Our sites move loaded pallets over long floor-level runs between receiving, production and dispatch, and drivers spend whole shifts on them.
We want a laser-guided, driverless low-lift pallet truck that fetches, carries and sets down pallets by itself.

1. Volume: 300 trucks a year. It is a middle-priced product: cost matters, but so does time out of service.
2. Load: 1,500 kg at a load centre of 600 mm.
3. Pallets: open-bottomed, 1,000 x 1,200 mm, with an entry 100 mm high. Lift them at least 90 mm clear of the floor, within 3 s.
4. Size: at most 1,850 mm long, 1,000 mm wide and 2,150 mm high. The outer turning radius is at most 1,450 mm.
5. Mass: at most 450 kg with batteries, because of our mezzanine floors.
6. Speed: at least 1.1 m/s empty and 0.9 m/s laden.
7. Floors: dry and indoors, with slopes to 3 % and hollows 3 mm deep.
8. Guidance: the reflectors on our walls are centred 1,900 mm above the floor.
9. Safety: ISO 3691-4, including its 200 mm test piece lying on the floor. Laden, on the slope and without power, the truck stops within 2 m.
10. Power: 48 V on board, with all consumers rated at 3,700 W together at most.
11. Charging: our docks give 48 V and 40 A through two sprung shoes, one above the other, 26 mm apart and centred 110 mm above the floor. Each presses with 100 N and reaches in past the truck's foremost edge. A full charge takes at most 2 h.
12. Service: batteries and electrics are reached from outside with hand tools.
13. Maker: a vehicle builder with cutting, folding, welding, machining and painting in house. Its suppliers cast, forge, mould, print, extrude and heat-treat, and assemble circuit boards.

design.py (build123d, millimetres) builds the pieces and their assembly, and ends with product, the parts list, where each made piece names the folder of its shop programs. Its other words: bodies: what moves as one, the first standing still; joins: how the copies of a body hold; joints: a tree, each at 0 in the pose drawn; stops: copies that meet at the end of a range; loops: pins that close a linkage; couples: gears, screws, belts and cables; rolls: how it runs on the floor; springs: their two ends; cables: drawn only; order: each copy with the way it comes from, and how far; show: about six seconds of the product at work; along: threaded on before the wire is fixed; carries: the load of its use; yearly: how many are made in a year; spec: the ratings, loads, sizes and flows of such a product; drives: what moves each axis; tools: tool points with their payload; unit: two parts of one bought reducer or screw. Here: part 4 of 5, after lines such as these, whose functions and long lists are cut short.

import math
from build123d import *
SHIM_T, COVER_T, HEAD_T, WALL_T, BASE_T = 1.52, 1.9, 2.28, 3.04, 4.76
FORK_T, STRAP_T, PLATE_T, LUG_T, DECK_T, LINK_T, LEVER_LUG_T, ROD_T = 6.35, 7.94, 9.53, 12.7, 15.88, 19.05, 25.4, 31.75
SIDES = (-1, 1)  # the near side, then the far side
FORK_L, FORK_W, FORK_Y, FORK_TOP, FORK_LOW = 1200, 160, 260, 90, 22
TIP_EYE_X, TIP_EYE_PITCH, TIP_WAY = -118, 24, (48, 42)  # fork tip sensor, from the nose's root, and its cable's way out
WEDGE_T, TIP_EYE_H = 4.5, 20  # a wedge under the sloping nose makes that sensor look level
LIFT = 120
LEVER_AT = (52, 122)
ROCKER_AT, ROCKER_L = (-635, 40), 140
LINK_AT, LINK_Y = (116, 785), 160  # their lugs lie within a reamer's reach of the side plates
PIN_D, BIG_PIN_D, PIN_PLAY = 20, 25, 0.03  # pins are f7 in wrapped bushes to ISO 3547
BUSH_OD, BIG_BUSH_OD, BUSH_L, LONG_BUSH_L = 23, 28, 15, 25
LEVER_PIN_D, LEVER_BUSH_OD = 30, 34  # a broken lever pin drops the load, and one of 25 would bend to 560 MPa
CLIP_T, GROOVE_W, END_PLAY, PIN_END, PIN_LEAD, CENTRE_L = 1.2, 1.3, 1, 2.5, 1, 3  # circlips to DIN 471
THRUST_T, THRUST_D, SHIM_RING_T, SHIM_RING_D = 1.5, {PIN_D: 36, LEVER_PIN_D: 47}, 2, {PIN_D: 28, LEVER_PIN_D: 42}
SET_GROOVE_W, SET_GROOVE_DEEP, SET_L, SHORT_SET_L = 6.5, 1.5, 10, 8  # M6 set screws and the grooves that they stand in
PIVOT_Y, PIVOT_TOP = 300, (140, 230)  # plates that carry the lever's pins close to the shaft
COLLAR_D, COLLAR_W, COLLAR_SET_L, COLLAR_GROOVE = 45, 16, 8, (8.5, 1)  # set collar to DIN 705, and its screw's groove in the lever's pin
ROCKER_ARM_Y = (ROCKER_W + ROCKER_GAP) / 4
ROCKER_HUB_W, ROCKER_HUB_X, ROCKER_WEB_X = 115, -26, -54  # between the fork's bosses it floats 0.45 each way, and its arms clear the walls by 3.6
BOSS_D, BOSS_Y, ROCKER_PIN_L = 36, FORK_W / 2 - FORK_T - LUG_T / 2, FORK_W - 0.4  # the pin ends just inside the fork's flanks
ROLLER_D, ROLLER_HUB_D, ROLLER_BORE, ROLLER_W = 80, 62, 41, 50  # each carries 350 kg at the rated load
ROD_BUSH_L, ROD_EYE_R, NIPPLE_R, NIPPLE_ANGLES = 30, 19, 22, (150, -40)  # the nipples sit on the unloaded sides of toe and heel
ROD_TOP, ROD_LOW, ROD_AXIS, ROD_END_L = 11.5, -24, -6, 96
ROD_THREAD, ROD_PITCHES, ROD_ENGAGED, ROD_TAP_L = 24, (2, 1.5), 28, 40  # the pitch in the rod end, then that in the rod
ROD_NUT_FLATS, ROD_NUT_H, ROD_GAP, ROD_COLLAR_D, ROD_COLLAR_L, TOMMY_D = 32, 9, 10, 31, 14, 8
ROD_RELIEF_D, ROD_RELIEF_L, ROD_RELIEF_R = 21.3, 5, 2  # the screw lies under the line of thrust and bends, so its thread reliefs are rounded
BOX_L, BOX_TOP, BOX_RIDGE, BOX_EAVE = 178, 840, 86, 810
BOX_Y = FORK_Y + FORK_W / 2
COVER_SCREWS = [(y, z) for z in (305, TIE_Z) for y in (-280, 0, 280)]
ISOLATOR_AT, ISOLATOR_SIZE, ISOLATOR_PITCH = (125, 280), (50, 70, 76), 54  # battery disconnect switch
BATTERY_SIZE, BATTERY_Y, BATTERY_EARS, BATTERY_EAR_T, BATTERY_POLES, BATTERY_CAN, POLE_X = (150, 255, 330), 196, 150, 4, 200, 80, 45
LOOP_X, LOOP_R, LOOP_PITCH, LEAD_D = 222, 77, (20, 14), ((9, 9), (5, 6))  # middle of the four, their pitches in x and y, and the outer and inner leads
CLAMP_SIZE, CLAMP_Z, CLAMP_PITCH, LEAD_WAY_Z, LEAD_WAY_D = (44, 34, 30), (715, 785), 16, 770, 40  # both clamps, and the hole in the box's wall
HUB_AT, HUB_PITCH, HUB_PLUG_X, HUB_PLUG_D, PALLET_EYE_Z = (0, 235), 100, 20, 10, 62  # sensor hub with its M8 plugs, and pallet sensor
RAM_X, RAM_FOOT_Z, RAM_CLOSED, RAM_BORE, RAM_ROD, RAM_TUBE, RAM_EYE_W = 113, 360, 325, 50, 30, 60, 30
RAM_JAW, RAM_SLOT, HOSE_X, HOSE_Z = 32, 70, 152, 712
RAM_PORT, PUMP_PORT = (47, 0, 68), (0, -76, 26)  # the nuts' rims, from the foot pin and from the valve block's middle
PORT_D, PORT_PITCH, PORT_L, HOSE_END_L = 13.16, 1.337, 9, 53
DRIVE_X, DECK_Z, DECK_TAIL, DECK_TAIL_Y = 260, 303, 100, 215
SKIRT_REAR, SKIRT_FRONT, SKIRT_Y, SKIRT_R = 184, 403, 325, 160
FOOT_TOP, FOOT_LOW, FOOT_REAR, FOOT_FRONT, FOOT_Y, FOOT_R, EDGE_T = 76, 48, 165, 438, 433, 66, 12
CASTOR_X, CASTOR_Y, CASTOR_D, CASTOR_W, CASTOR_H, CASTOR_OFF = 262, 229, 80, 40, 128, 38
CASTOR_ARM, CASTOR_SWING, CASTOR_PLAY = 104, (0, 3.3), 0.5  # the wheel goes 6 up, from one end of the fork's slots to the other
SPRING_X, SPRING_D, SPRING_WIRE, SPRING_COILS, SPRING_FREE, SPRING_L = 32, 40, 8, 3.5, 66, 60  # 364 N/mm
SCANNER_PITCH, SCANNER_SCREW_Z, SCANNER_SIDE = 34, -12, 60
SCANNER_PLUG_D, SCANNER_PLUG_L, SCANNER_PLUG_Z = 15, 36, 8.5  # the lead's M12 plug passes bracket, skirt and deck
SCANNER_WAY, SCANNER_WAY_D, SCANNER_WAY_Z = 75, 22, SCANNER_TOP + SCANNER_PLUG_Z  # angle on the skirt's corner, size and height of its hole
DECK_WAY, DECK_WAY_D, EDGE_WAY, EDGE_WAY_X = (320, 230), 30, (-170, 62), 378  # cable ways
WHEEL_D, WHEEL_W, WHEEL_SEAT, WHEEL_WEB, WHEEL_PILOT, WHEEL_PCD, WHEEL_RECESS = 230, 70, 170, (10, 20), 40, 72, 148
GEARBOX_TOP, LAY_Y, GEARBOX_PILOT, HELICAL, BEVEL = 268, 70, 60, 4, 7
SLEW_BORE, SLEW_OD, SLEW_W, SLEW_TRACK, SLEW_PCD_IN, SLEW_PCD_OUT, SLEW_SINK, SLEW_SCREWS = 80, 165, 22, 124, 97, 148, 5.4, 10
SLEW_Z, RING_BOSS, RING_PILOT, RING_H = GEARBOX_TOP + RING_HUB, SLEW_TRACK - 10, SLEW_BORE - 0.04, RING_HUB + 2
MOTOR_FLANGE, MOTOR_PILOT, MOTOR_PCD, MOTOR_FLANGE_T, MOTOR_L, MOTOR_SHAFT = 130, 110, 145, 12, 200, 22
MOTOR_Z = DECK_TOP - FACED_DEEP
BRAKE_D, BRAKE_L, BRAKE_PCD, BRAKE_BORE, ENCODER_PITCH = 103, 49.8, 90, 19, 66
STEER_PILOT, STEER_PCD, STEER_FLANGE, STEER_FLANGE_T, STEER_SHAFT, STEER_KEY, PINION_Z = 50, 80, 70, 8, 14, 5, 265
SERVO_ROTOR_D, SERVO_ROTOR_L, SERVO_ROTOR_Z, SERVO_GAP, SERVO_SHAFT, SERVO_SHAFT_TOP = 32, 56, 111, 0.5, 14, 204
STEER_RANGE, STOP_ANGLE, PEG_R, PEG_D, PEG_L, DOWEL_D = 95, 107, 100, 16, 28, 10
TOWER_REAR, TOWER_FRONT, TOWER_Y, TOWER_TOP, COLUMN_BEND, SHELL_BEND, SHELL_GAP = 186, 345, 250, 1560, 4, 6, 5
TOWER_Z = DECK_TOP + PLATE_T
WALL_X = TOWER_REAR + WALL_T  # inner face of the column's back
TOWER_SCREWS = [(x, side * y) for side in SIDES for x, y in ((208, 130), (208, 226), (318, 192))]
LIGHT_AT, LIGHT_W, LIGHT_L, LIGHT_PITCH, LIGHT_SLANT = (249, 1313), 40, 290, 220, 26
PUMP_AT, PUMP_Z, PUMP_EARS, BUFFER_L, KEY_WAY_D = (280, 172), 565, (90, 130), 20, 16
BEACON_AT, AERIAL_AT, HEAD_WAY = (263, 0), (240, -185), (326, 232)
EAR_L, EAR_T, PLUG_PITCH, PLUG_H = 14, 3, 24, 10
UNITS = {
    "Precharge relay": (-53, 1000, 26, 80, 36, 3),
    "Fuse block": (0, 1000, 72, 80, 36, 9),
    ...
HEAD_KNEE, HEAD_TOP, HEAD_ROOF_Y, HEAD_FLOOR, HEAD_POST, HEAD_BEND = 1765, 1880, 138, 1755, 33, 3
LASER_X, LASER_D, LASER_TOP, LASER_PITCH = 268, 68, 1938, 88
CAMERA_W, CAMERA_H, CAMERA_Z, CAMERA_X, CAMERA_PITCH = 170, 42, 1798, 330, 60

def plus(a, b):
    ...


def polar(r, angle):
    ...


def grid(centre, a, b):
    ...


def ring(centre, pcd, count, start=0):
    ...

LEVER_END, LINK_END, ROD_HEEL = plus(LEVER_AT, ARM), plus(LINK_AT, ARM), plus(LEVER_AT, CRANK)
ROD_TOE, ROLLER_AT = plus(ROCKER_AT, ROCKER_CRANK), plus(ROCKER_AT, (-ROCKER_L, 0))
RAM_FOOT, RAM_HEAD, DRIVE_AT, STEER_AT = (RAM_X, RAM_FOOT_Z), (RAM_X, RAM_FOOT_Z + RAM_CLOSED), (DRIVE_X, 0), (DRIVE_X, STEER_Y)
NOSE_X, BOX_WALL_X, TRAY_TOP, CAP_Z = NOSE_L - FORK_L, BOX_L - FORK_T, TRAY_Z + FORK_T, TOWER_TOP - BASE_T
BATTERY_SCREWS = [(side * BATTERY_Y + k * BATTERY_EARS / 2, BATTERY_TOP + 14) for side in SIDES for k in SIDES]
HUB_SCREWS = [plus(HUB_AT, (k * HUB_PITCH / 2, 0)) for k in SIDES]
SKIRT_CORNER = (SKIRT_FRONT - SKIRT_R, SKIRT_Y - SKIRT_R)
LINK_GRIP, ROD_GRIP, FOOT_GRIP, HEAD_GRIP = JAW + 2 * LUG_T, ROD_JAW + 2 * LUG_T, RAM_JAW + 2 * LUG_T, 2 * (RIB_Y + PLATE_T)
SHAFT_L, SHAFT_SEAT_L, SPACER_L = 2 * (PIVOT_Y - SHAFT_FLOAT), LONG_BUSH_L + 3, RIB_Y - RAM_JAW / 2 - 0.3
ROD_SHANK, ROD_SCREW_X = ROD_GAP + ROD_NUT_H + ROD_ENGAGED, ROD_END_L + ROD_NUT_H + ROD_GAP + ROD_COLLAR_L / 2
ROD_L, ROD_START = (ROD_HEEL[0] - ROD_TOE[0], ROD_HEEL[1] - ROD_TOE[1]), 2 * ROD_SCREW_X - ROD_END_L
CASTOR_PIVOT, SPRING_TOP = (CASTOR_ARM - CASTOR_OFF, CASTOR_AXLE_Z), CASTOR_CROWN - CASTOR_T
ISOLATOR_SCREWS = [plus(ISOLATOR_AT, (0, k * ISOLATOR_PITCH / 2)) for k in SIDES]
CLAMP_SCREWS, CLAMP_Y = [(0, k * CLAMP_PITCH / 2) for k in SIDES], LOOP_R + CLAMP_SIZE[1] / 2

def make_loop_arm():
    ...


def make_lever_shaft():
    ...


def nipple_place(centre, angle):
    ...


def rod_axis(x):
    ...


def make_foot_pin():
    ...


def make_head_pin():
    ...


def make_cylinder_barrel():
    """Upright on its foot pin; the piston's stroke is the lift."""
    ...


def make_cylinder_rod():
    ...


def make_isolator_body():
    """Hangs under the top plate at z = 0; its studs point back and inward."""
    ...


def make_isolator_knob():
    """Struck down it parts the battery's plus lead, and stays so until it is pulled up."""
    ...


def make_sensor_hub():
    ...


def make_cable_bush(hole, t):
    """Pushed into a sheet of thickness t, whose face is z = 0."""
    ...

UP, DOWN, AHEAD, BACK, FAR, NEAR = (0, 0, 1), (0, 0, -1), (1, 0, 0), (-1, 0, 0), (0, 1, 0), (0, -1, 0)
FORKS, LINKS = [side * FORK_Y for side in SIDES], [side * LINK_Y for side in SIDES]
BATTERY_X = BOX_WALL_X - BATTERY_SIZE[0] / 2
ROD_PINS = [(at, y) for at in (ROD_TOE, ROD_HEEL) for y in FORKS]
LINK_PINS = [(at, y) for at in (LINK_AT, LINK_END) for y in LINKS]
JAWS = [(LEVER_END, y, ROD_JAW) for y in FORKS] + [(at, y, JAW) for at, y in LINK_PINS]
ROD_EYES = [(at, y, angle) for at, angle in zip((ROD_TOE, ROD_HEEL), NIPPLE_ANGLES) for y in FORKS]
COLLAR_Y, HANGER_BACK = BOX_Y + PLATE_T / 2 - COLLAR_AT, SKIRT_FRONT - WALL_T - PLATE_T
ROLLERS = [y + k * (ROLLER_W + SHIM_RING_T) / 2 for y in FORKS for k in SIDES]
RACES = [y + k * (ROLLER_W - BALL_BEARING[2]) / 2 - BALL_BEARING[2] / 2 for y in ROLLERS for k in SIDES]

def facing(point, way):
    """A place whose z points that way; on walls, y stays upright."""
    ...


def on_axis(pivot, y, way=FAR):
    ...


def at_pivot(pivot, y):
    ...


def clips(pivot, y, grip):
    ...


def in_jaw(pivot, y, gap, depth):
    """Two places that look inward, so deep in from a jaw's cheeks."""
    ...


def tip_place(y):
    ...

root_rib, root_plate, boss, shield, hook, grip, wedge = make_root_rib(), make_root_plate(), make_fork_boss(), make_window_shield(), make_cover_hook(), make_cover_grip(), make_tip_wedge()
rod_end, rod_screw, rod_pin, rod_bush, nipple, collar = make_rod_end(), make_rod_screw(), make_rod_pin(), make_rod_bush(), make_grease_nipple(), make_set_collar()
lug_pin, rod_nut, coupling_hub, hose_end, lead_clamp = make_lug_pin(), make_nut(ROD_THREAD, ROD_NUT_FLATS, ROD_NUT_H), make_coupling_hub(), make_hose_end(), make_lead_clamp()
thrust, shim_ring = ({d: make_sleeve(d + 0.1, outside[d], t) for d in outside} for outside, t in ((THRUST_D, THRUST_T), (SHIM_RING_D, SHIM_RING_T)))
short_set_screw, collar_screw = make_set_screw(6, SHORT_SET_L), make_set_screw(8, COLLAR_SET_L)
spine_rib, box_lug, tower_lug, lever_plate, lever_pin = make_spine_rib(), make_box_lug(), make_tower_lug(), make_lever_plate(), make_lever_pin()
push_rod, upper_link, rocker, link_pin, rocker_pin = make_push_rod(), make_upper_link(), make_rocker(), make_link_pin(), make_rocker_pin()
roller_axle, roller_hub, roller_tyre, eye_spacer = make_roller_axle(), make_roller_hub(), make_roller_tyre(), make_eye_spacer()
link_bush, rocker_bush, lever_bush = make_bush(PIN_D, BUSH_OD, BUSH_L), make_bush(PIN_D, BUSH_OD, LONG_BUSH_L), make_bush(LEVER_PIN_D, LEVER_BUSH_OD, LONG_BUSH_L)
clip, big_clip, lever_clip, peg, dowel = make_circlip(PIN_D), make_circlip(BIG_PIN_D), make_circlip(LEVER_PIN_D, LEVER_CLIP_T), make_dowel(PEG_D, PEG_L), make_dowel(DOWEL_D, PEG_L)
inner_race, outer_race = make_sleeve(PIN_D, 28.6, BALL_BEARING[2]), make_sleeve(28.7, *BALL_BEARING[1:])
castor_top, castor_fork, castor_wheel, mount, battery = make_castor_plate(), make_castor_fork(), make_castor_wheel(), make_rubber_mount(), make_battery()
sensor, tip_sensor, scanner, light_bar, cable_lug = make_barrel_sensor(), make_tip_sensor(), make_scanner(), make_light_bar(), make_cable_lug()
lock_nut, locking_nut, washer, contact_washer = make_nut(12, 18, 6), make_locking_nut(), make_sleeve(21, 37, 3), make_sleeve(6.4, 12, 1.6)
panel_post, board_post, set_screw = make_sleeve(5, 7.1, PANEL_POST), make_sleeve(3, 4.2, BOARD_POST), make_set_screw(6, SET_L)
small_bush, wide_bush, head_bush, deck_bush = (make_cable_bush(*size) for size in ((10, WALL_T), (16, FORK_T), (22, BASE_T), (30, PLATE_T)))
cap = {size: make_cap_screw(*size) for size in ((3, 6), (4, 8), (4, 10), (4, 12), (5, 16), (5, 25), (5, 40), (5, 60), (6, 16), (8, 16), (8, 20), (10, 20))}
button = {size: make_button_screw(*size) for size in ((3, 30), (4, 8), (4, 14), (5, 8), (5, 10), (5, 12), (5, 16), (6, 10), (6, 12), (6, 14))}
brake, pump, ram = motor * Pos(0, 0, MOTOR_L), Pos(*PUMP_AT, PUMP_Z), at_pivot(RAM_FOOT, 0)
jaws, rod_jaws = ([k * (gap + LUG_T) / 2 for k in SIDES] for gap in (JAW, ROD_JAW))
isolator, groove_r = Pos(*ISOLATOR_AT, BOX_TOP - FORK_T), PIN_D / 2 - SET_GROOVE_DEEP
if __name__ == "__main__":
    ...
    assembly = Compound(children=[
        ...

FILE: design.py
        *[facing((-COVER_T, *at), BACK) * button[6, 10] for at in COVER_SCREWS],  # Cover screw
        *[Pos(BATTERY_X, side * BATTERY_Y, TRAY_TOP) * battery for side in SIDES],  # Battery
        *[facing((BOX_WALL_X - BATTERY_EAR_T, *at), BACK) * button[6, 10] for at in BATTERY_SCREWS],  # Battery screw
        Pos(LOOP_X, -CLAMP_Y - FORK_T / 2, CLAMP_Z[0]) * make_loop_arm(),  # Loop arm-1
        isolator * make_isolator_body(),  # Isolator body-1
        isolator * make_isolator_knob(),  # Isolator knob-1
        *[Pos(*at, BOX_TOP) * button[6, 14] for at in ISOLATOR_SCREWS],  # Isolator screw
        *[tip_place(y) * wedge for y in FORKS],  # Tip wedge
        *[tip_place(y) * tip_sensor for y in FORKS],  # Tip sensor
        *[tip_place(y) * facing((0, k * TIP_EYE_PITCH / 2, -TIP_EYE_H), DOWN) * button[3, 30] for y in FORKS for k in SIDES],  # Tip screw
        facing((1, 0, PALLET_EYE_Z), AHEAD) * sensor,  # Pallet sensor-1
        facing((PLATE_T, 0, PALLET_EYE_Z), AHEAD) * lock_nut,  # Lock nut-4
        facing((PLATE_T, *HUB_AT), AHEAD) * make_sensor_hub(),  # Sensor hub-1
        *[facing((PLATE_T + EAR_T, *at), AHEAD) * cap[4, 10] for at in HUB_SCREWS],  # Hub screw

        on_axis(LEVER_AT, -SHAFT_L / 2) * make_lever_shaft(),  # Lever shaft-1
        *[at_pivot(LEVER_AT, y + jaw) * lever_plate for y in FORKS for jaw in rod_jaws],  # Lever plate
        *[on_axis(LEVER_AT, side * (SHAFT_L / 2 - PIN_LEAD), (0, -side, 0)) * lever_bush for side in SIDES],  # Lever bush
        *[on_axis(LEVER_AT, side * (BOX_Y + PLATE_T / 2), (0, -side, 0)) * lever_pin for side in SIDES],  # Lever pin
        *[clips(LEVER_AT, side * (BOX_Y + PLATE_T / 2), PLATE_T)[side > 0] * lever_clip for side in SIDES],  # Lever clip
        *[place * shim_ring[LEVER_PIN_D] for place in in_jaw(LEVER_AT, 0, 2 * PIVOT_Y, 0)],  # Shaft shim
        *[place * thrust[LEVER_PIN_D] for place in in_jaw(LEVER_AT, 0, 2 * PIVOT_Y, SHIM_RING_T)],  # Shaft washer
        *[on_axis(LEVER_AT, side * COLLAR_Y, NEAR) * collar for side in SIDES],  # Lever collar
        *[on_axis(plus(LEVER_AT, (LEVER_PIN_D / 2 - COLLAR_GROOVE[1] + COLLAR_SET_L, 0)), side * COLLAR_Y, AHEAD) * collar_screw for side in SIDES],  # Collar screw
        *[at_pivot(ROD_TOE, y) * push_rod for y in FORKS],  # Push rod
        *[at_pivot(ROD_TOE, y) * rod_end for y in FORKS],  # Rod end
        *[at_pivot(ROD_TOE, y) * rod_axis(ROD_SCREW_X) * rod_screw for y in FORKS],  # Rod screw
        *[at_pivot(ROD_TOE, y) * rod_axis(ROD_END_L) * Rot(0, 0, 30) * rod_nut for y in FORKS],  # Rod end nut
        *[at_pivot(ROD_TOE, y) * rod_axis(ROD_START - ROD_NUT_H) * Rot(0, 0, 30) * rod_nut for y in FORKS],  # Rod nut
        *[on_axis(at, y + ROD_BUSH_L / 2, NEAR) * Rot(0, 0, angle) * rod_bush for at, y, angle in ROD_EYES],  # Rod bush
        *[Pos(0, y, 0) * nipple_place(at, angle) * nipple for at, y, angle in ROD_EYES],  # Grease nipple
        *[on_axis(LEVER_END, y - LONG_BUSH_L / 2) * rocker_bush for y in FORKS],  # Lug bush
        *[on_axis(at, y) * rod_pin for at, y in ROD_PINS],  # Rod pin
        *[place * big_clip for at, y in ROD_PINS for place in clips(at, y, ROD_GRIP)],  # Rod clip
        *[on_axis(LEVER_END, y) * lug_pin for y in FORKS],  # Lug pin
        *[place * clip for y in FORKS for place in clips(LEVER_END, y, ROD_GRIP)],  # Lug clip
        *[place * shim_ring[PIN_D] for jaw in JAWS for place in in_jaw(*jaw, 0)],  # Pivot shim
        *[place * thrust[PIN_D] for jaw in JAWS for place in in_jaw(*jaw, SHIM_RING_T)],  # Thrust washer
        *[at_pivot(LINK_AT, y) * upper_link for y in LINKS],  # Upper link
        *[on_axis(at, y - BUSH_L / 2) * link_bush for at, y in LINK_PINS],  # Link bush
        *[on_axis(at, y) * link_pin for at, y in LINK_PINS],  # Link pin
        *[place * clip for at, y in LINK_PINS for place in clips(at, y, LINK_GRIP)],  # Link clip
        *[at_pivot(ROCKER_AT, y) * rocker for y in FORKS],  # Rocker
        *[on_axis(ROCKER_AT, y + k * (ROCKER_HUB_W / 2 - 1), (0, -k, 0)) * rocker_bush for y in FORKS for k in SIDES],  # Rocker bush
        *[on_axis(ROCKER_AT, y) * rocker_pin for y in FORKS],  # Rocker pin
        *[on_axis(plus(ROCKER_AT, (0, -groove_r - SHORT_SET_L)), y + k * BOSS_Y, DOWN) * short_set_screw for y in FORKS for k in SIDES],  # Rocker set screw
        *[on_axis(ROCKER_AT, y + k * (ROCKER_HUB_W / 2 + 0.2), (0, k, 0)) * washer for y in FORKS for k in SIDES],  # Rocker washer
        *[on_axis(ROLLER_AT, y) * roller_axle for y in FORKS],  # Roller axle
        *[on_axis(plus(ROLLER_AT, (0, groove_r + SET_L)), y + k * ROCKER_ARM_Y, UP) * set_screw for y in FORKS for k in SIDES],  # Axle set screw
        *[on_axis(ROLLER_AT, y + k * (ROLLER_W + SHIM_RING_T) - SHIM_RING_T / 2) * shim_ring[PIN_D] for y in FORKS for k in (-1, 0, 1)],  # Shim ring
        *[on_axis(ROLLER_AT, y) * roller_hub for y in ROLLERS],  # Roller hub
        *[on_axis(ROLLER_AT, y) * roller_tyre for y in ROLLERS],  # Roller tyre
        *[on_axis(ROLLER_AT, y) * outer_race for y in RACES],  # Bearing outer ring
        *[on_axis(ROLLER_AT, y) * inner_race for y in RACES],  # Bearing inner ring
        ram * make_cylinder_barrel(),  # Cylinder barrel-1
        ram * make_cylinder_rod(),  # Cylinder rod-1
        on_axis(RAM_FOOT, 0) * make_foot_pin(),  # Foot pin-1
        *[facing((RAM_X - (BIG_PIN_D - PIN_PLAY) / 2 - SET_L, k * (RAM_JAW + LUG_T) / 2, RAM_FOOT_Z), BACK) * set_screw for k in SIDES],  # Foot set screw
        on_axis(RAM_HEAD, 0) * make_head_pin(),  # Head pin-1
        *[on_axis(RAM_HEAD, k * RAM_JAW / 2, (0, k, 0)) * eye_spacer for k in SIDES],  # Eye spacer
        *[place * big_clip for at, grip in ((RAM_FOOT, FOOT_GRIP), (RAM_HEAD, HEAD_GRIP)) for place in clips(at, 0, grip)],  # Cylinder clip

        *[Pos(DECK_WAY[0], side * DECK_WAY[1], TOWER_Z) * deck_bush for side in SIDES],  # Deck cable bush
        facing((BOX_WALL_X, -LOOP_R, LEAD_WAY_Z), BACK) * make_cable_bush(LEAD_WAY_D, FORK_T),  # Lead bush-1
        facing((FOOT_FRONT - WALL_T, *EDGE_WAY), BACK) * small_bush,  # Small cable bush-1
        *[Location((SKIRT_CORNER[0], side * SKIRT_CORNER[1], SCANNER_WAY_Z), (0, 0, side * SCANNER_WAY)) * facing((SKIRT_R, 0, 0), AHEAD) * head_bush for side in SIDES],  # Skirt cable bush
        Pos(HUB_PLUG_X, 0, TRAY_TOP) * wide_bush,  # Wide cable bush-1
        Pos(EDGE_WAY_X, EDGE_WAY[0], FOOT_TOP) * wide_bush,  # Wide cable bush-2
        facing((WALL_X, 0, HOSE_Z), AHEAD) * make_cable_bush(30, WALL_T),  # Hose bush-1
        *[Pos(*HEAD_WAY, z) * head_bush for z in (TOWER_TOP, HEAD_FLOOR + HEAD_T)],  # Head cable bush
        *[on_axis(TIP_WAY, side * (FORK_Y - FORK_W / 2), (0, -side, 0)) * wide_bush for side in SIDES],  # Fork cable bush
    ])


# ---------------------------------------------------------------- Product
def n(name, *numbers):
    return [f"{name}-{k}" for k in numbers or (1,)]


def each(name, count):
    return n(name, *range(1, count + 1))


def made(material, finish, *names):
    return {name: {"folder": name.lower().replace(" ", "_"), "material": material, "finish": finish} for name in names}


def standard(size, *names):
    return {name: {"bought": size} for name in names}


def bought(what, material, finish, grams, **more):
    return {"bought": what, "material": material, "finish": finish, "grams": grams, **more}


def thread(d, pitch, start, end, male=False):
    return {"male": male, "d": d, "pitch": pitch, "from": start, "to": end}


def tapped(d, places, z0, z1):
    return [thread(d, {3: 0.5, 4: 0.7, 5: 0.8, 6: 1, 10: 1.5}[d], (*at, z0), (*at, z1)) for at in places]


def joined(how, first, others):
    return [[first, other, how] for other in others]


def paired(how, firsts, seconds):
    return [[a, b, how] for a, b in zip(firsts, seconds)]


def hinge(name, on, moves, pivot, y=0, **more):
    return {"name": name, "type": "hinge", "on": on, "moves": moves, "at": (pivot[0], y, pivot[1]), "axis": FAR, **more}


def swivel(name, on, moves, at, z, **more):
    return {"name": name, "type": "hinge", "on": on, "moves": moves, "at": (*at, z), "axis": UP, **more}


def loop(first, second, pivot, y=0):
    return {"between": [first, second], "at": (pivot[0], y, pivot[1]), "axis": FAR}


def put(copies, way, travel):
    return {"put": copies, "from": way, "travel": travel}


def led(copies, *moves):
    return {"put": copies, "path": moves}


def group(name, first, *steps):
    return {"group": name, "steps": [{"put": first}, *steps]}


def both(copies, travel):
    """Copies that come in from either side, those of the near side first."""
    half = len(copies) // 2
    return [put(copies[:half], NEAR, travel), put(copies[half:], FAR, travel)]


def shimmed(numbers, *moves):
    """Thrust washers and their shims, slid into the jaws before the pins go in."""
    return [led(n(name, *numbers), *moves) for name in ("Thrust washer", "Pivot shim")]


def pinned(pin, clip_name, k, way, travel):
    """A pin and its two circlips."""
    return [put(n(pin, k), way, travel), put(n(clip_name, 2 * k - 1), NEAR, 5), put(n(clip_name, 2 * k), FAR, 5)]


DARK, ORANGE, STEEL, MILD = "#3c3d40 paint", "#f5821f paint", "structural steel S355", "mild steel S235"
GEARBOX = "helical bevel wheel gearbox 28:1, 1120 kg, taper rollers, oil bath"
TRACTION = "servo motor 48 V 1570 W, 5 N m, 3000 rpm, 130 flange, short keyed shaft 22"
STEERING = "servo gearmotor 48 V 400 W, planetary gearbox 35:1, absolute encoder with a second channel"
# The brake gives 1460 N at the tyre: the empty truck slows at 0.32 g, under the 0.39 g that lifts its rollers, and the laden one is held on 7.9 %
BRAKE = "spring-applied brake 6 N m, 24 V, bore 19, 103 x 49.8, flange, two hand release screws"
SLEWING = "bolted crossed roller bearing 80 x 165 x 22, both rings counterbored, static 50.9 kN"
CASTOR = "spring-loaded swivel castor, top plate 100 x 85, 80 x 40 polyurethane on aluminium, 300 kg, 128 high, preloaded to 710 N, 6 mm travel at 39 N/mm"
ROLLER = "pallet truck load roller 80 x 50, cast Vulkollan 92 Shore A bonded to a steel core, seats 47 x 14, 420 kg at 4 km/h"
ISOLATOR, SOCKET = "battery disconnect switch 48 V 250 A, mushroom knob, latching", "panel socket 22 mm for a hand charger, 2 poles 48 V 16 A, two pilot contacts that the plug opens, touch-proof, with cap"
CYLINDER = "hydraulic cylinder 50/30 x 120, single acting, hose-burst valve, eye ends for 25 mm pins, 180 bar"
PUMP = "hydraulic power unit 48 V 1.5 kW, 5.9 l/min, relief set to 120 bar, 1.5 l tank, check, lowering and flow control valves"
LASER = "navigation laser scanner 360 degrees, 24 V 10 W"
PUSH, STOP, KEY = "industrial push button 22 mm, 1 NO, lit 24 V", "emergency stop button 22 mm, twist release, 2 NC", "key switch 22 mm, 2 positions, 1 NO"
BARREL, NUT, M12 = [thread(22, 1.5, (0, 0, -14), (0, 0, 0), True)], [thread(22, 1.5, (0, 0, -14.5), (0, 0, -WALL_T))], [thread(12, 1, (0, 0, 0), (0, 0, 45), True)]
STEM = [thread(12, 1, (0, 0, -14), (0, 0, 0), True)]
RAM_STUD, PUMP_STUD = (thread(PORT_D, PORT_PITCH, plus(port, (0, 0, -4)), plus(port, (0, 0, PORT_L)), True) for port in (RAM_PORT, PUMP_PORT))

pieces = {
    **made(STEEL, DARK, "Deck", "Cross rib", "Side rib", "Castor post", "Lever lug", "Castor pad", "Cylinder lug", "Hanger", "Wing plate", "Shelf", "Tower lug", "Fork", "Nose top", "Heel plate", "Side plate",
           "Pivot plate", "Root rib", "Root plate", "Battery tray", "Front wall", "Top plate", "Rear tie", "Spine rib", "Box lug", "Lever shaft", "Lever plate", "Push rod", "Upper link",
           "Fork boss", "Window shield", "Loop arm", "Loop bracket"),
    **made(MILD, DARK, "Foot plate", "Bumper rim", "Skirt", "Column", "Column cap", "Tie bar", "Head foot", "Nose rim", "Cable tube", "Scanner bracket"),
    **made("steel DC01", DARK, "Charge box", "Hood", "Head face", "Head floor", "Head lid"),
    **made("steel DC01", ORANGE, "Front shell", "Battery cover"),
    **made(MILD, ORANGE, "Cover hook"),
    **made(STEEL, "zinc steel", "Rod end"),
    **made(MILD, "zinc steel", "Eye spacer"),
    **made("galvanised steel DX51D", "zinc steel", "Castor shim"),
    **made("aluminium 5052-H32", "aluminium", "Electrical plate"),
    **made("alloy steel 42CrMo4", "blackened steel", "Link pin", "Lug pin", "Rod pin", "Rod screw", "Rocker pin", "Roller axle", "Foot pin", "Head pin", "Lever pin", "Pinion", "Ring gear"),
    **made("ductile iron", "blackened steel", "Wheel hub"),
    **made("cast steel", "zinc steel", "Rocker"),
    **made("acetal (POM)", "#4db848 plastic", "Charge plate"),
    **made("PA12", "black plastic", "Tip wedge"),
    **made("copper", "tin", "Charge contact"),
    **made("acrylic", "#8a8c8e plastic", "Pane"),
    **made("FR4", "green", "IO board"),
    # Screws and sensor nuts are set with medium threadlocker, except those of the covers
    **standard("ISO4762 M3x6", "Encoder screw", "Board screw"),
    **standard("ISO4762 M4x8", "Light screw"),
    **standard("ISO4762 M4x10", "Unit screw", "Hub screw"),
    **standard("ISO4762 M4x12", "Scanner screw"),
    **standard("ISO4762 M5x16", "Steering screw"),
    **standard("ISO4762 M5x25", "Outer ring screw"),
    **standard("ISO4762 M5x40", "Inner ring screw", "Clamp screw"),
    **standard("ISO4762 M5x60", "Brake screw"),
    **standard("ISO4762 M6x16", "Pinion screw", "Contact screw"),
    **standard("ISO4762 M8x16", "Castor screw"),
    **standard("ISO4762 M8x20", "Motor screw"),
    **standard("ISO4762 M10x20", "Wheel screw"),
    **standard("ISO4017 M10x25", "Tower screw"),
    **standard("ISO7380 M3x30", "Tip screw"),
    **standard("ISO7380 M4x8", "Lid screw", "Laser screw", "Camera screw"),
    **standard("ISO7380 M4x14", "Charge screw"),
    **standard("ISO7380 M5x8", "Shell screw"),
    **standard("ISO7380 M5x10", "Clip screw"),
    **standard("ISO7380 M5x12", "Plate screw"),
    **standard("ISO7380 M5x16", "Bracket screw"),
    **standard("ISO7380 M6x10", "Skirt screw", "Pump screw", "Cover screw", "Battery screw"),
    **standard("ISO7380 M6x12", "Head screw"),
    **standard("ISO7380 M6x14", "Isolator screw"),
    **standard("ISO4026 M6x8", "Rocker set screw"),
    **standard("ISO4026 M6x10", "Axle set screw", "Foot set screw", "Jack screw"),
    **standard("ISO4026 M8x8", "Collar screw"),
    **standard("ISO10511 M4", "Screen nut", "Fan nut", "Speaker nut"),
    **standard("ISO4035 M12x1", "Lock nut", "Cap nut"),
    **standard("CLINCH M4", "Charge nut", "Lid nut"),
    **standard("CLINCH M5", "Shell nut"),
    **standard("ISO7089 M4", "Scanner washer"),
    **standard("ISO7089 M6", "Contact washer"),
    **standard("ISO7089 M20", "Rocker washer"),
    **standard("ISO2338 16x28", "Stop pin"),
    **standard("ISO2338 10x28", "Tower dowel"),
    **standard("STUD M4x12", "Screen stud"),
    **standard("STUD M4x16", "Speaker stud"),
    **standard("STUD M4x35", "Fan stud"),
    **standard("STANDOFF M5x10", "Plate standoff"),
    **standard("STANDOFF M3x16", "Board standoff"),
    **standard("BEARING 6204", "Bearing outer ring", "Bearing inner ring"),
    **{name: bought("shaft circlip DIN 471 20 x 1.2, groove 19 x 1.3", "spring steel", "blackened steel", 1.3, flexible=True) for name in ("Link clip", "Lug clip")},
    **{name: bought("shaft circlip DIN 471 25 x 1.2, groove 23.9 x 1.3", "spring steel", "blackened steel", 1.9, flexible=True) for name in ("Cylinder clip", "Rod clip")},
    "Lever clip": bought("shaft circlip DIN 471 30 x 1.5, groove 28.6 x 1.6", "spring steel", "blackened steel", 3.3, flexible=True),
    "Link bush": bought("wrapped composite bush 20 x 23 x 15", "steel with bronze and PTFE lining", "bronze", 11),
    **{name: bought("wrapped composite bush 20 x 23 x 25", "steel with bronze and PTFE lining", "bronze", 19) for name in ("Rocker bush", "Lug bush")},
    "Rod bush": bought("wrapped steel-backed bush 25 x 28 x 30, acetal lining with grease pockets and hole, 70 MPa swinging", "steel with bronze and acetal lining", "bronze", 25),
    **{name: bought(f"thin lock nut M{ROD_THREAD} x {pitch}, small series, {ROD_NUT_FLATS} across flats", "steel", "zinc steel", 30, threads=[thread(ROD_THREAD, pitch, (0, 0, 0), (0, 0, ROD_NUT_H))])
       for name, pitch in zip(("Rod end nut", "Rod nut"), ROD_PITCHES)},
    "Grease nipple": bought("straight grease nipple M6 with cone head", "zinc steel", "zinc steel", 3.1, threads=[thread(6, 1, (0, 0, -5.5), (0, 0, 0), True)]),
    "Lever collar": bought("set collar DIN 705 A 30 x 45 x 16", "steel", "zinc steel", 107, threads=[thread(8, 1.25, (COLLAR_D / 2, 0, 0), (LEVER_PIN_D / 2, 0, 0))]),
    "Lever bush": bought("wrapped composite bush 30 x 34 x 25", "steel with bronze and PTFE lining", "bronze", 38),
    **{name: bought("shim ring DIN 988 20 x 28 x 2", "steel", "steel", 4.7) for name in ("Shim ring", "Pivot shim")},
    "Shaft shim": bought("shim ring DIN 988 30 x 42 x 2", "steel", "steel", 10.6),
    "Thrust washer": bought("thrust washer 20 x 36 x 1.5", "phosphor bronze", "bronze", 9),
    "Shaft washer": bought("thrust washer 30 x 47 x 1.5", "phosphor bronze", "bronze", 13.5),
    "Pinion washer": bought("large washer ISO 7093 M6", "steel", "zinc steel", 2.8),
    "Contact sleeve": bought("round spacer 6.4 x 10 x 8", "brass", "brass", 3),
    "Edge trim": bought("edge protection profile for 3 mm sheet, 555 long", "rubber EPDM", "black rubber", 17),
    "Lead clamp": bought("split strain relief block with rubber inserts for four leads of 5 to 9 mm, two M5 holes", "PA66", "black plastic", 45),
    "Edge lead clip": bought("rubber-lined cable clamp for 5 mm, 12 wide, one M5 screw", "steel and rubber", "zinc steel", 5),
    "Charge lead clip": bought("rubber-lined cable clamp for 16 mm, 12 wide, one M5 screw", "steel and rubber", "zinc steel", 10),
    "Cover grip": bought("snap-in recessed grip 110 x 36", "PA66", "black plastic", 24),
    "Cable lug": bought("tubular cable lug 16 mm2, M6, angled", "copper", "tin", 6),
    **{f"{name} bush": bought(f"push-in cable bush for a {hole} mm hole, {deep} deep", "PA66", "black plastic", grams) for name, hole, deep, grams in (
        ("Small cable", 10, 3, 0.3), ("Fork cable", 16, 6, 0.8), ("Wide cable", 16, 6, 0.8), ("Head cable", 22, 5, 1), ("Skirt cable", 22, 5, 1), ("Hose", 30, 3, 1), ("Deck cable", 30, 10, 2), ("Lead", 40, 6, 2.5))},
    "Slewing outer ring": bought(SLEWING, "bearing steel", "ground steel", 1479),
    "Slewing inner ring": bought(SLEWING, "bearing steel", "ground steel", 1121),
    "Castor plate": bought(CASTOR, "zinc steel", "zinc steel", 460),
    "Castor fork": bought(CASTOR, "zinc steel", "zinc steel", 1060),
    "Castor arm": bought(CASTOR, "zinc steel", "zinc steel", 390),
    "Castor spring": bought(CASTOR, "spring steel", "blackened steel", 220),
    "Castor wheel": bought(CASTOR, "polyurethane on aluminium", "#303030 plastic", 300),
    "Roller hub": bought(ROLLER, "steel", "steel", 575),
    "Roller tyre": bought(ROLLER, "polyurethane", "#202020 plastic", 126),
    "Drive tyre": bought("press-on polyurethane band 230 x 70, bore 170, 1120 kg", "polyurethane on a steel band", "#8a2f1c plastic", 3100),
    "Gearbox housing": bought(GEARBOX, "ductile iron", "grey paint", 8200, threads=tapped(5, ring((0, 0), SLEW_PCD_IN, SLEW_SCREWS, 90), GEARBOX_TOP, GEARBOX_TOP - 10)),
    "Gearbox input": bought(GEARBOX, "case-hardened steel", "steel", 275),
    "Coupling hub": bought("short jaw coupling hub, size 19, bore 22 with keyway", "steel", "blackened steel", 120),
    "Coupling spider": bought("spider for a jaw coupling of size 19, 98 Shore A, 17 N m, takes 0.2 mm of offset and 0.9 degrees", "TPU", "#c02020 plastic", 9),
    "Gearbox lay shaft": bought(GEARBOX, "case-hardened steel", "steel", 1550),
    "Gearbox output": bought(GEARBOX, "case-hardened steel", "steel", 2600, threads=tapped(10, ring((0, 0), WHEEL_PCD, 5), WHEEL_WEB[1], WHEEL_WEB[1] + 15)),
    "Traction stator": bought(TRACTION, "aluminium, iron and copper", "black paint", 6400, threads=tapped(5, ring((0, 0), BRAKE_PCD, 3), MOTOR_L, MOTOR_L - 14)),
    "Traction rotor": bought(TRACTION, "steel and magnets", "steel", 3300),
    "Brake body": bought(BRAKE, "steel", "zinc steel", 1790, threads=tapped(3, [(0, k * ENCODER_PITCH / 2) for k in SIDES], BRAKE_L, BRAKE_L - 8)),
    "Brake disc": bought(BRAKE, "steel hub, aluminium disc with linings", "black", 144),
    "Encoder": bought("incremental magnetic safety encoder 2500 lines, two outputs, 5 V", "aluminium", "aluminium", 120),
    "Steering case": bought(STEERING, "aluminium, iron and copper", "black paint", 2020),
    "Steering rotor": bought(STEERING, "steel and magnets", "steel", 480),
    "Steering output": bought(STEERING, "steel", "steel", 450, threads=tapped(6, [(0, 0)], PINION_Z + 0.5 - MOTOR_Z, PINION_Z + 17.5 - MOTOR_Z)),
    "Cylinder barrel": bought(CYLINDER, "steel", "grey paint", 3400, threads=[RAM_STUD]),
    "Cylinder rod": bought(CYLINDER, "steel, hard chromed", "chrome", 2200),
    "Power unit": bought(PUMP, "aluminium, steel and copper", "grey paint", 10400,
                         threads=[PUMP_STUD, *[thread(6, 1, (WALL_X + BUFFER_L - PUMP_AT[0], *at), (WALL_X + BUFFER_L + 8 - PUMP_AT[0], *at)) for at in grid((0, 0), *PUMP_EARS)]]),
    "Hose end": bought("crimped hose end DN6 with G1/4 swivel nut, 19 across flats, 400 bar", "zinc steel", "zinc steel", 75, threads=[thread(PORT_D, PORT_PITCH, (0, 0, 0), (0, 0, PORT_L))]),
    "Rubber mount": bought("rubber buffer 20 x 20, M6 stud and M6 hole", "steel and rubber", "black rubber", 18, threads=[thread(6, 1, (0, 0, 0), (0, 0, 8.5)), thread(6, 1, (0, 0, BUFFER_L), (0, 0, BUFFER_L + 8), True)]),
    "Battery": bought("lithium iron phosphate battery 24 V 60 Ah with management board, protection, 150 A fuse and thermistor", "steel case", "#27508c paint", 16000),
    "Isolator body": bought(ISOLATOR, "PBT", "#303030 plastic", 480, threads=[*tapped(6, [(0, k * ISOLATOR_PITCH / 2) for k in SIDES], 0, -10), thread(8, 1.25, (0, 0, 18), (0, 0, 30), True)]),
    "Isolator knob": bought(ISOLATOR, "PA66", "#e01820 plastic", 30, threads=[thread(8, 1.25, (0, 0, 18), (0, 0, 32))]),
    "Charge socket": bought(SOCKET, "PA66", "black plastic", 30, threads=BARREL),
    "Socket nut": bought(SOCKET, "PA66", "black plastic", 3, threads=[thread(22, 1.5, (0, 0, 0), (0, 0, 6))]),
    "Fuse block": bought("fuse block 48 V with minus bar: 125 A main, 60 A charge, 16 A hand charger, 10 A converter", "PBT", "#303030 plastic", 350),

    "Precharge relay": bought("precharge relay 48 V with 22 ohm 50 W resistor and 3 A fuse, coil 24 V", "aluminium", "#b89030 paint", 130),
    "Main contactor": bought("DC contactor 48 V 150 A with mirror contact, coil 24 V", "PBT", "#505050 plastic", 480),
    "Pump contactor": bought("DC contactor 48 V 80 A with 50 A fuse, coil 24 V", "PBT", "#505050 plastic", 420),
    "Charge contactor": bought("DC contactor 48 V 80 A, coil 24 V", "PBT", "#505050 plastic", 380),
    "Traction drive": bought("servo drive 48 V, 40 A, 100 A peak, CAN, safe torque off, 24 V logic supply", "aluminium", "aluminium", 1100),
    "Steering drive": bought("servo drive 48 V, 11 A, 33 A peak, 20 A supply fuse, CAN, safe torque off, 24 V logic supply", "aluminium", "aluminium", 480),
    "Motion controller": bought("vehicle motion controller with gyro, 24 V 8 W", "aluminium", "#2a5f9e paint", 420),
    "Safety controller": bought("safety controller, two channels, two encoder inputs, speed and ramp monitoring, CAN, 24 V 6 W", "PC", "#e8c520 plastic", 520),
    "Converter": bought("isolated DC converter 48 V to 24 V 240 W", "aluminium", "aluminium", 700),
    "Computer": bought("fanless navigation computer 24 V 35 W", "aluminium", "#404448 paint", 1300),
    "Network switch": bought("Ethernet switch with power over Ethernet and wireless client, 24 V 8 W", "aluminium", "#606468 paint", 400),
    "Proximity switch": bought("inductive proximity switch M12 x 1, 6 mm range, 24 V", "brass", "nickel", 28, threads=M12),
    "Safety switch": bought("inductive safety switch M12 x 1, two outputs, 4 mm range, 24 V", "brass", "nickel", 28, threads=M12),
    "Pallet sensor": bought("photoelectric sensor M12 x 1, 24 V", "brass", "nickel", 28, threads=M12),
    "Tip sensor": bought("photoelectric sensor 32 x 20 x 12, 24 V", "PBT", "black plastic", 15),
    "Sensor hub": bought("sensor distributor box, 3 x M8, 24 V", "PBT", "#d8b820 plastic", 90),
    "Scanner": bought("safety laser scanner 270 degrees, switched protective fields to 3 m, 24 V 4 W", "aluminium and PC", "#26272a plastic", 250,
                      threads=[thread(12, 1, (2, 0, SCANNER_PLUG_Z), (-8, 0, SCANNER_PLUG_Z), True),
                               *[thread(4, 0.7, (-SCANNER_SIDE / 2, k * SCANNER_PITCH / 2, SCANNER_SCREW_Z), (9 - SCANNER_SIDE / 2, k * SCANNER_PITCH / 2, SCANNER_SCREW_Z)) for k in SIDES]]),
    "Scanner plug": bought("moulded cable plug M12 A, 8 poles, straight, 15 across", "PA66", "black plastic", 12, threads=[thread(12, 1, (0, 0, 0), (0, 0, 8))]),
    "Safety edge": bought("self-adhesive safety edge 28 x 12, two channels", "rubber EPDM", "black rubber", 420),
    "Laser housing": bought(LASER, "aluminium", "#26272a paint", 760, threads=tapped(4, grid((0, 0), LASER_PITCH, LASER_PITCH), 0, -9)),
    "Laser window": bought(LASER, "PC", "#d81820 plastic", 40),
    "Camera": bought("depth camera 5 V 3 W", "aluminium", "#1c1c1e plastic", 310, threads=tapped(4, [(-6, k * CAMERA_PITCH / 2) for k in SIDES], 0, 9)),
    "Beacon": bought("flashing beacon, LED, 24 V 2 W", "PC", "#701018 plastic", 70, threads=STEM),
    "Aerial": bought("puck aerial 2.4 and 5 GHz", "ASA", "black plastic", 35, threads=STEM),
    "Screen": bought("touch screen 10 inch, 24 V 12 W", "aluminium and glass", "#4a4b4e plastic", 1100),
    "Light bar": bought("signal light bar 290 x 40, LED, 24 V 5 W", "PC", "white plastic", 110, threads=tapped(4, [(0, k * LIGHT_PITCH / 2) for k in SIDES], 0, 6.5)),
    "Button bezel": bought(PUSH, "PA66", "white plastic", 12, threads=BARREL),
    "Button cap": bought(PUSH, "PC", "white plastic", 3),
    "Button contacts": bought(PUSH, "PA66", "grey plastic", 33, threads=NUT),
    "Stop bezel": bought(STOP, "PA66", "black plastic", 12, threads=BARREL),
    "Stop head": bought(STOP, "PA66", "#e01820 plastic", 10),
    "Stop contacts": bought(STOP, "PA66", "grey plastic", 33, threads=NUT),
    "Key plate": bought("legend plate 44 x 72 for a 22 mm switch", "ABS", "#303134 plastic", 5),
    "Key bezel": bought(KEY, "PA66", "black plastic", 12, threads=BARREL),
    "Key barrel": bought(KEY, "zinc", "#55565a paint", 22),
    "Key contacts": bought(KEY, "PA66", "grey plastic", 33, threads=NUT),
    "Fan": bought("axial fan 80 x 80 x 25, 24 V 2.4 W", "PBT", "black plastic", 74),
    "Fan guard": bought("wire finger guard for an 80 mm fan", "steel wire", "chrome", 16),
    "Speaker": bought("loudspeaker 72 mm, 8 ohm 5 W", "steel", "black paint", 120),
}
pieces["Rod screw"]["threads"] = [thread(ROD_THREAD, pitch, (0, 0, k * (ROD_COLLAR_L / 2 + ROD_RELIEF_L)), (0, 0, k * (ROD_COLLAR_L / 2 + ROD_SHANK)), True) for k, pitch in zip(SIDES, ROD_PITCHES)]
for name, x, k, pitch in zip(("Rod end", "Push rod"), (ROD_END_L, ROD_START), SIDES, ROD_PITCHES):
    pieces[name]["threads"] = [thread(ROD_THREAD, pitch, (x, 0, ROD_AXIS), (x + k * ROD_TAP_L, 0, ROD_AXIS))]

# Each side's moving links; k = 1 is the near side
bodies = {
    "chassis": [],
    "lever": n("Lever shaft") + each("Lever plate", 4) + each("Lever bush", 2) + n("Rod pin", 3, 4) + n("Rod clip", 5, 6, 7, 8) + each("Lug pin", 2) + each("Lug clip", 4)
    + each("Pivot shim", 4) + each("Thrust washer", 4),
    "fork frame": [copy for name, count in (
        ("Fork", 2), ("Nose top", 2), ("Nose rim", 2), ("Heel plate", 1), ("Side plate", 2), ("Pivot plate", 2), ("Root rib", 2), ("Root plate", 2), ("Cable tube", 2), ("Battery tray", 1), ("Front wall", 1), ("Top plate", 1), ("Rear tie", 1),
        ("Spine rib", 2), ("Box lug", 4), ("Battery cover", 1), ("Cover screw", 6), ("Battery", 2), ("Battery screw", 4), ("Tip sensor", 2), ("Tip screw", 4), ("Pallet sensor", 1),
        ("Sensor hub", 1), ("Hub screw", 2), ("Loop arm", 1), ("Lead clamp", 1), ("Clamp screw", 2), ("Lead bush", 1), ("Lever pin", 2), ("Lever clip", 2), ("Lever collar", 2), ("Collar screw", 2), ("Rocker pin", 2), ("Rocker set screw", 4), ("Rocker washer", 4),
        ("Head pin", 1), ("Eye spacer", 2), ("Fork cable bush", 2), ("Fork boss", 4), ("Window shield", 2), ("Cover hook", 2), ("Cover grip", 2), ("Tip wedge", 2),
        ("Isolator body", 1), ("Isolator knob", 1), ("Isolator screw", 2), ("Shaft shim", 2), ("Shaft washer", 2)) for copy in each(name, count)]
    + n("Lock nut", 4) + n("Wide cable bush") + n("Link pin", 1, 2) + each("Link clip", 4) + n("Pivot shim", 5, 6, 7, 8) + n("Thrust washer", 5, 6, 7, 8) + n("Cylinder clip", 3, 4),
    "barrel": n("Cylinder barrel") + n("Hose end"),
    "ram": n("Cylinder rod"),
    "steered unit": n("Gearbox housing") + n("Ring gear") + n("Stop pin") + n("Slewing inner ring") + each("Inner ring screw", SLEW_SCREWS),
    "drive wheel": n("Gearbox output") + n("Wheel hub") + n("Drive tyre") + each("Wheel screw", 5),
    "lay shaft": n("Gearbox lay shaft"),
    "traction rotor": n("Traction rotor") + each("Coupling hub", 2) + n("Coupling spider") + n("Gearbox input") + n("Brake disc"),
    "pinion": n("Steering output") + n("Pinion") + n("Pinion washer") + n("Pinion screw"),
    "steering rotor": n("Steering rotor"),
}
joints = [
    hinge("lever", "chassis", "lever", LEVER_END),
    hinge("fork frame", "lever", "fork frame", LEVER_AT),
    hinge("cylinder foot", "chassis", "barrel", RAM_FOOT),
    {"name": "lift", "type": "slide", "on": "barrel", "moves": "ram", "at": (RAM_X, 0, RAM_HEAD[1]), "axis": UP, "range": [0, LIFT]},
    swivel("steer", "chassis", "steered unit", DRIVE_AT, SLEW_Z + SLEW_W / 2, range=[-STEER_RANGE, STEER_RANGE]),
    swivel("pinion", "chassis", "pinion", STEER_AT, DECK_Z),
    swivel("steering rotor", "chassis", "steering rotor", STEER_AT, MOTOR_Z + SERVO_ROTOR_Z),
    hinge("traction", "steered unit", "drive wheel", (DRIVE_X, WHEEL_D / 2)),
    swivel("lay shaft", "steered unit", "lay shaft", (DRIVE_X, LAY_Y), WHEEL_D - 15),
    swivel("traction rotor", "steered unit", "traction rotor", DRIVE_AT, GEARBOX_TOP),
]
loops, wheels, springs = [loop("fork frame", "ram", RAM_HEAD)], [["traction", "Drive tyre-1"]], []
stops = [{"joint": "lift", "at": at, "between": ["Cylinder rod-1", "Cylinder barrel-1"]} for at in (0, LIFT)]
for k, side in ((1, "near"), (2, "far")):
    rod, link, arm, castor, swing = (f"{side} {name}" for name in ("push rod", "upper link", "rocker", "castor", "castor arm"))
    bodies[rod] = n("Push rod", k) + n("Rod screw", k) + n("Rod end", k) + n("Rod nut", k) + n("Rod end nut", k) + n("Rod bush", k, k + 2) + n("Grease nipple", k, k + 2)
    bodies[link] = n("Upper link", k) + n("Link bush", k, k + 2)
    bodies[arm] = (n("Rocker", k) + n("Rocker bush", 2 * k - 1, 2 * k) + n("Rod pin", k) + n("Rod clip", 2 * k - 1, 2 * k) + n("Roller axle", k)
                   + n("Axle set screw", 2 * k - 1, 2 * k) + n("Shim ring", *range(3 * k - 2, 3 * k + 1)) + n("Bearing inner ring", *range(4 * k - 3, 4 * k + 1)))
    bodies[castor], bodies[swing], bodies[castor + " wheel"] = n("Castor fork", k) + n("Castor spring", k), n("Castor arm", k), n("Castor wheel", k)
    y, castor_y = FORKS[k - 1], SIDES[k - 1] * CASTOR_Y
    joints += [hinge(rod, "lever", rod, ROD_HEEL, y), hinge(link, "chassis", link, LINK_END, LINKS[k - 1]), hinge(arm, "fork frame", arm, ROCKER_AT, y),
               swivel(castor, "chassis", castor, (CASTOR_X, castor_y), CASTOR_H - 8),
               hinge(swing, castor, swing, plus((CASTOR_X, CASTOR_H), CASTOR_PIVOT), castor_y, range=CASTOR_SWING),
               hinge(castor + " wheel", swing, castor + " wheel", (CASTOR_X - CASTOR_OFF, CASTOR_D / 2), castor_y)]
    stops += [{"joint": swing, "at": at, "between": n("Castor arm", k) + n("Castor fork", k)} for at in CASTOR_SWING]
    springs.append({"copy": f"Castor spring-{k}", "from": [swing, (CASTOR_X + SPRING_X, castor_y, CASTOR_H + SPRING_TOP - SPRING_L)], "to": [castor, (CASTOR_X + SPRING_X, castor_y, CASTOR_H + SPRING_TOP)]})
    loops += [loop(arm, rod, ROD_TOE, y), loop("fork frame", link, LINK_AT, LINKS[k - 1])]
    wheels.append([castor + " wheel", f"Castor wheel-{k}"])
    for r in (2 * k - 1, 2 * k):
        bodies[f"roller {r}"] = n("Roller hub", r) + n("Roller tyre", r) + n("Bearing outer ring", 2 * r - 1, 2 * r)
        joints.append(hinge(f"roller {r}", arm, f"roller {r}", ROLLER_AT, ROLLERS[r - 1]))
        wheels.append([f"roller {r}", f"Roller tyre-{r}"])

# Welds are MAG fillets, with butt welds at the noses and tacks on the cable tubes; the frames are milled, reamed and coated after welding
joins = [
    *joined("weld", "Deck-1", n("Cross rib") + each("Side rib", 2) + each("Castor post", 2) + each("Lever lug", 2) + each("Cylinder lug", 2) + each("Hanger", 4)),
    *joined("weld", "Cross rib-1", each("Side rib", 2)),
    *[join for name in ("Side rib", "Lever lug", "Castor pad") for join in paired("weld", each("Castor post", 2), each(name, 2))],
    *[join for name in ("Side rib", "Lever lug") for join in paired("weld", each("Castor pad", 2), each(name, 2))],
    *joined("weld", "Foot plate-1", each("Hanger", 4) + n("Bumper rim") + n("Charge box")),
    *joined("weld", "Column-1", n("Wing plate") + n("Shelf") + n("Tie bar") + n("Loop bracket") + n("Column cap") + each("Tower lug", 4)),
    *joined("weld", "Shelf-1", each("Tower lug", 4)),
    *joined("weld", "Hood-1", n("Head face") + n("Head floor") + each("Head foot", 2)),
    *[join for a, b in (("Fork", "Nose top"), ("Nose top", "Nose rim"), ("Fork", "Side plate"), ("Fork", "Pivot plate"), ("Fork", "Root rib"), ("Fork", "Cable tube")) for join in paired("weld", each(a, 2), each(b, 2))],
    *[join for name in ("Fork", "Root rib", "Pivot plate", "Side plate") for join in paired("weld", each("Root plate", 2), each(name, 2))],
    *joined("weld", "Heel plate-1", each("Fork", 2) + each("Side plate", 2) + each("Pivot plate", 2) + n("Battery tray")),
    *[join for name in ("Battery tray", "Front wall", "Top plate", "Rear tie") for join in joined("weld", f"{name}-1", each("Side plate", 2))],
    *joined("weld", "Front wall-1", n("Battery tray") + n("Top plate") + n("Loop arm") + each("Spine rib", 2) + each("Box lug", 4)),
    *joined("weld", "Top plate-1", each("Spine rib", 2) + each("Box lug", 4) + each("Window shield", 2)),
    *paired("weld", n("Fork", 1, 1, 2, 2), each("Fork boss", 4)),
    *joined("weld", "Battery cover-1", each("Cover hook", 2)),
    *joined("snap", "Battery cover-1", each("Cover grip", 2)),
    *joined("weld", "Battery tray-1", each("Spine rib", 2)),
    *joined("weld", "Lever shaft-1", each("Lever plate", 4)),
    *joined("press", "Lever shaft-1", each("Lever bush", 2)),
    *paired("press", each("Rod end", 2) + each("Push rod", 2) + each("Lever lug", 2) + 2 * each("Upper link", 2), each("Rod bush", 4) + each("Lug bush", 2) + each("Link bush", 4)),
    *paired("press", n("Rocker", 1, 1, 2, 2), each("Rocker bush", 4)),
    *paired("press", n("Roller hub", 1, 1, 2, 2, 3, 3, 4, 4), each("Bearing outer ring", 8)),
    *paired("press", n("Gearbox input") + n("Traction rotor"), each("Coupling hub", 2)),
    *paired("press", ["Ring gear-1", "Deck-1", "Deck-1"], each("Stop pin", 3)),
    *joined("press", "Deck-1", each("Tower dowel", 2)),
    *[join for pins, clip_name in ((each("Rod pin", 4), "Rod clip"), (each("Lug pin", 2), "Lug clip"), (each("Link pin", 4), "Link clip"), (n("Foot pin") + n("Head pin"), "Cylinder clip"))
      for k, pin in enumerate(pins) for join in joined("snap", pin, n(clip_name, 2 * k + 1, 2 * k + 2))],
    *paired("snap", each("Lever pin", 2), each("Lever clip", 2)),
    ["Wheel hub-1", "Drive tyre-1", "press"],
    *joined("press", "Column-1", each("Plate standoff", 4) + each("Shell nut", 6) + each("Fan stud", 4) + each("Speaker stud", 2)),
    *joined("press", "Charge box-1", each("Charge nut", 4)),
    *joined("press", "Head floor-1", each("Lid nut", 4)),
    *joined("press", "Electrical plate-1", each("Board standoff", 6)),
    *joined("press", "Front shell-1", each("Screen stud", 4)),
    ["Column-1", "Edge trim-1", "press"],
    *joined("press", "Wing plate-1", each("Deck cable bush", 2)),
    *paired("press", n("Front wall") + n("Bumper rim"), n("Lead bush") + n("Small cable bush")),
    *paired("press", n("Skirt", 1, 1) + n("Battery tray") + n("Foot plate"), each("Skirt cable bush", 2) + each("Wide cable bush", 2)),
    *paired("press", n("Column") + n("Column cap") + n("Head floor") + each("Fork", 2), n("Hose bush") + each("Head cable bush", 2) + each("Fork cable bush", 2)),
    *joined("glue", "Hood-1", each("Pane", 2)),
    ["Bumper rim-1", "Safety edge-1", "glue"],
]


def roller_set(r):
    return group(f"roller {r}", n("Roller hub", r) + n("Roller tyre", r),
                 put(n("Bearing outer ring", 2 * r - 1) + n("Bearing inner ring", 2 * r - 1), NEAR, 20), put(n("Bearing outer ring", 2 * r) + n("Bearing inner ring", 2 * r), FAR, 20))


def nipple_way(k):
    x, z = polar(1, ROD_EYES[k - 1][2])
    return put(n("Grease nipple", k), (x, 0, z), 12)


def rod_set(k):
    """A push rod, screwed to its rod end and pinned to its rocker with the rollers."""
    rollers = (2 * k - 1, 2 * k)
    return [*map(roller_set, rollers),
            group(f"rocker {k}", n("Rocker", k), *both(n("Rocker bush", *rollers), 30), *[put([f"@roller {r}"], BACK, 90) for r in rollers],
                  put(n("Shim ring", *range(3 * k - 2, 3 * k + 1)), BACK, 90), put(n("Roller axle", k), FAR, 150), put(n("Axle set screw", *rollers), UP, 15)),
            group(f"rod screw {k}", n("Rod screw", k), put(n("Rod end nut", k), BACK, 45), put(n("Rod nut", k), AHEAD, 45)),
            group(f"rod end {k}", n("Rod end", k), put(n("Rod bush", k), FAR, 35), nipple_way(k)),
            group(f"rod {k}", n("Push rod", k), put(n("Rod bush", k + 2), FAR, 35), nipple_way(k + 2), put([f"@rod screw {k}"], BACK, 35), put([f"@rod end {k}"], BACK, 35),
                  put([f"@rocker {k}"], DOWN, 60), *pinned("Rod pin", "Rod clip", k, FAR, 70))]


order = [
    # chassis weldment
    {"put": n("Deck")}, put(n("Cross rib"), DOWN, 20), put(each("Castor post", 2), DOWN, 20), put(each("Side rib", 2), DOWN, 170), put(each("Lever lug", 2), DOWN, 170),
    put(each("Castor pad", 2), DOWN, 20), put(each("Cylinder lug", 2), UP, 20), put(each("Hanger", 4), DOWN, 240), put(n("Foot plate"), DOWN, 20), put(n("Bumper rim"), DOWN, 20),
    group("charge box", n("Charge box"), put(each("Charge nut", 4), BACK, 8)), put(["@charge box"], UP, 20),
    put(n("Small cable bush"), BACK, 10), put(n("Wide cable bush", 2), UP, 12), *both(each("Lug bush", 2), 35), put(n("Stop pin", 2, 3) + each("Tower dowel", 2), UP, 35),
    *[led(copies, (-90, 0, 0), (0, 0, -200)) for copies in (each("Edge lead clip", 2) + each("Charge lead clip", 2), each("Clip screw", 4))],
    # castors and the steered drive
    put(each("Castor shim", 2), DOWN, 100), *[put(n("Castor plate", k) + n("Castor fork", k) + n("Castor arm", k) + n("Castor spring", k) + n("Castor wheel", k), DOWN, 100) for k in (1, 2)], put(each("Castor screw", 8), DOWN, 25),
    put(n("Slewing outer ring") + n("Slewing inner ring"), DOWN, 280), put(each("Outer ring screw", SLEW_SCREWS), DOWN, 35),
    group("wheel", n("Wheel hub"), put(n("Drive tyre"), NEAR, 80)),
    group("gear", n("Ring gear"), put(n("Stop pin"), UP, 20)),
    group("drive", n("Gearbox housing") + n("Gearbox input") + n("Gearbox lay shaft") + n("Gearbox output"), put(["@wheel"], NEAR, 100), put(each("Wheel screw", 5), NEAR, 50), put(["@gear"], UP, 45),
          put(n("Coupling hub"), UP, 25), put(n("Coupling spider"), UP, 20)),
    put(["@drive"], DOWN, 280), put(each("Inner ring screw", SLEW_SCREWS), UP, 60),
    put(n("Proximity switch"), UP, 30), put(n("Lock nut"), UP, 45),
    # motors
    group("traction motor", n("Traction stator") + n("Traction rotor"), put(n("Coupling hub", 2), DOWN, 20)),
    put(["@traction motor"], UP, 65), put(each("Motor screw", 4), UP, 240), put(n("Brake body") + n("Brake disc"), UP, 75), put(each("Brake screw", 3), UP, 65),
    put(n("Encoder"), UP, 25), put(each("Encoder screw", 2), UP, 40), put(n("Steering case") + n("Steering rotor") + n("Steering output"), UP, 65), put(each("Steering screw", 4), UP, 250),
    put(n("Pinion"), DOWN, 22), put(n("Pinion washer"), DOWN, 10), put(n("Pinion screw"), DOWN, 20),
    # column, head and pump
    group("column", n("Column"), put(each("Plate standoff", 4) + each("Speaker stud", 2), BACK, 20), put(each("Fan stud", 4), BACK, 40),
          put(n("Shell nut", 1, 2, 3), FAR, 8), put(n("Shell nut", 4, 5, 6), NEAR, 8), put(n("Wing plate"), DOWN, 20), put(n("Shelf"), AHEAD, 170), put(n("Tower lug", 2, 3), AHEAD, 170),
          put(n("Tower lug", 1, 4), AHEAD, 170), put(n("Tie bar"), AHEAD, 20), put(n("Loop bracket"), AHEAD, 170), put(n("Column cap"), UP, 20),
          put(each("Deck cable bush", 2) + n("Head cable bush"), UP, 15), put(n("Hose bush"), AHEAD, 170), put(n("Edge trim"), BACK, 12)),
    put(["@column"], UP, 310), put(each("Tower screw", len(TOWER_SCREWS)), UP, 330), put(n("Beacon") + n("Aerial"), UP, 20), put(each("Cap nut", 2), DOWN, 15),
    group("head floor", n("Head floor"), put(each("Lid nut", 4), AHEAD, 8)),
    group("head", n("Hood"), put(["@head floor"], BACK, 170), put(n("Head face"), AHEAD, 20), put(each("Head foot", 2), DOWN, 20), put(each("Pane", 2), BACK, 160), led(n("Head cable bush", 2), (0, 0, 6), (0, -60, 0), (0, 0, 25), (-170, 0, 0)),
          led(n("Laser housing") + n("Laser window"), (0, 0, -63), (-150, 0, 0)), put(each("Laser screw", 4), UP, 12), put(n("Camera"), BACK, 170),
          put(each("Camera screw", 2), DOWN, 12), put(n("Head lid"), BACK, 20), put(each("Lid screw", 4), BACK, 12)),
    put(["@head"], UP, 90), put(each("Head screw", 4), DOWN, 15),
    group("pump", n("Power unit"), put(each("Rubber mount", 4), BACK, 12)),
    put(["@pump"], AHEAD, 170), put(each("Pump screw", 4), BACK, 15), put(n("Hose end", 2), UP, 15),
    # electrics
    put(n("Safety switch"), AHEAD, 20), put(n("Lock nut", 2), AHEAD, 55), led(n("Proximity switch", 2), (20, 0, 0), (0, 0, -40), (150, 0, 0)), led(n("Lock nut", 3), (55, 0, 0), (0, 0, -40), (110, 0, 0)),
    group("electrics", n("Electrical plate"), put(each("Board standoff", 6), BACK, 12), put([f"{name}-1" for name in UNITS], AHEAD, 20), put(each("Unit screw", 2 * len(UNITS)), AHEAD, 60),
          put(n("IO board"), AHEAD, 20), put(each("Board screw", 6), AHEAD, 10)),
    put(["@electrics"], AHEAD, 160), put(each("Plate screw", 4), AHEAD, 15),
    put(n("Fan") + n("Speaker"), AHEAD, 160), put(n("Fan guard"), AHEAD, 15), put(each("Fan nut", 4) + each("Speaker nut", 2), AHEAD, 15),
    *both(each("Light bar", 2), 15), put(n("Light screw", 1, 2), FAR, 10), put(n("Light screw", 3, 4), NEAR, 10),
    *[put(n("Button bezel", k) + n("Button cap", k), NEAR, 20) for k in (1, 2, 3, 4)], put(n("Key plate"), NEAR, 10), put(n("Key bezel") + n("Key barrel"), NEAR, 20),
    put(n("Stop bezel") + n("Stop head"), NEAR, 20), put(n("Stop bezel", 2) + n("Stop head", 2), FAR, 20),
    led(n("Button contacts", 3), (0, 14, 0), (0, 0, -30), (120, 0, 0)), put(n("Button contacts", 1, 2, 4) + n("Key contacts") + n("Stop contacts"), FAR, 14), put(n("Stop contacts", 2), NEAR, 14),
    put(n("Charge socket"), FAR, 35), put(n("Socket nut"), NEAR, 27),
    # linkage and fork frame
    *rod_set(1), *rod_set(2),
    group("linkage", n("Lever shaft"), *both(n("Lever plate", 2, 3), 110), *both(n("Lever plate", 1, 4), 80), *both(each("Lever bush", 2), 30),
          put(["@rod 1"], DOWN, 80), put(["@rod 2"], DOWN, 80), *pinned("Rod pin", "Rod clip", 3, NEAR, 70), *pinned("Rod pin", "Rod clip", 4, FAR, 70)),
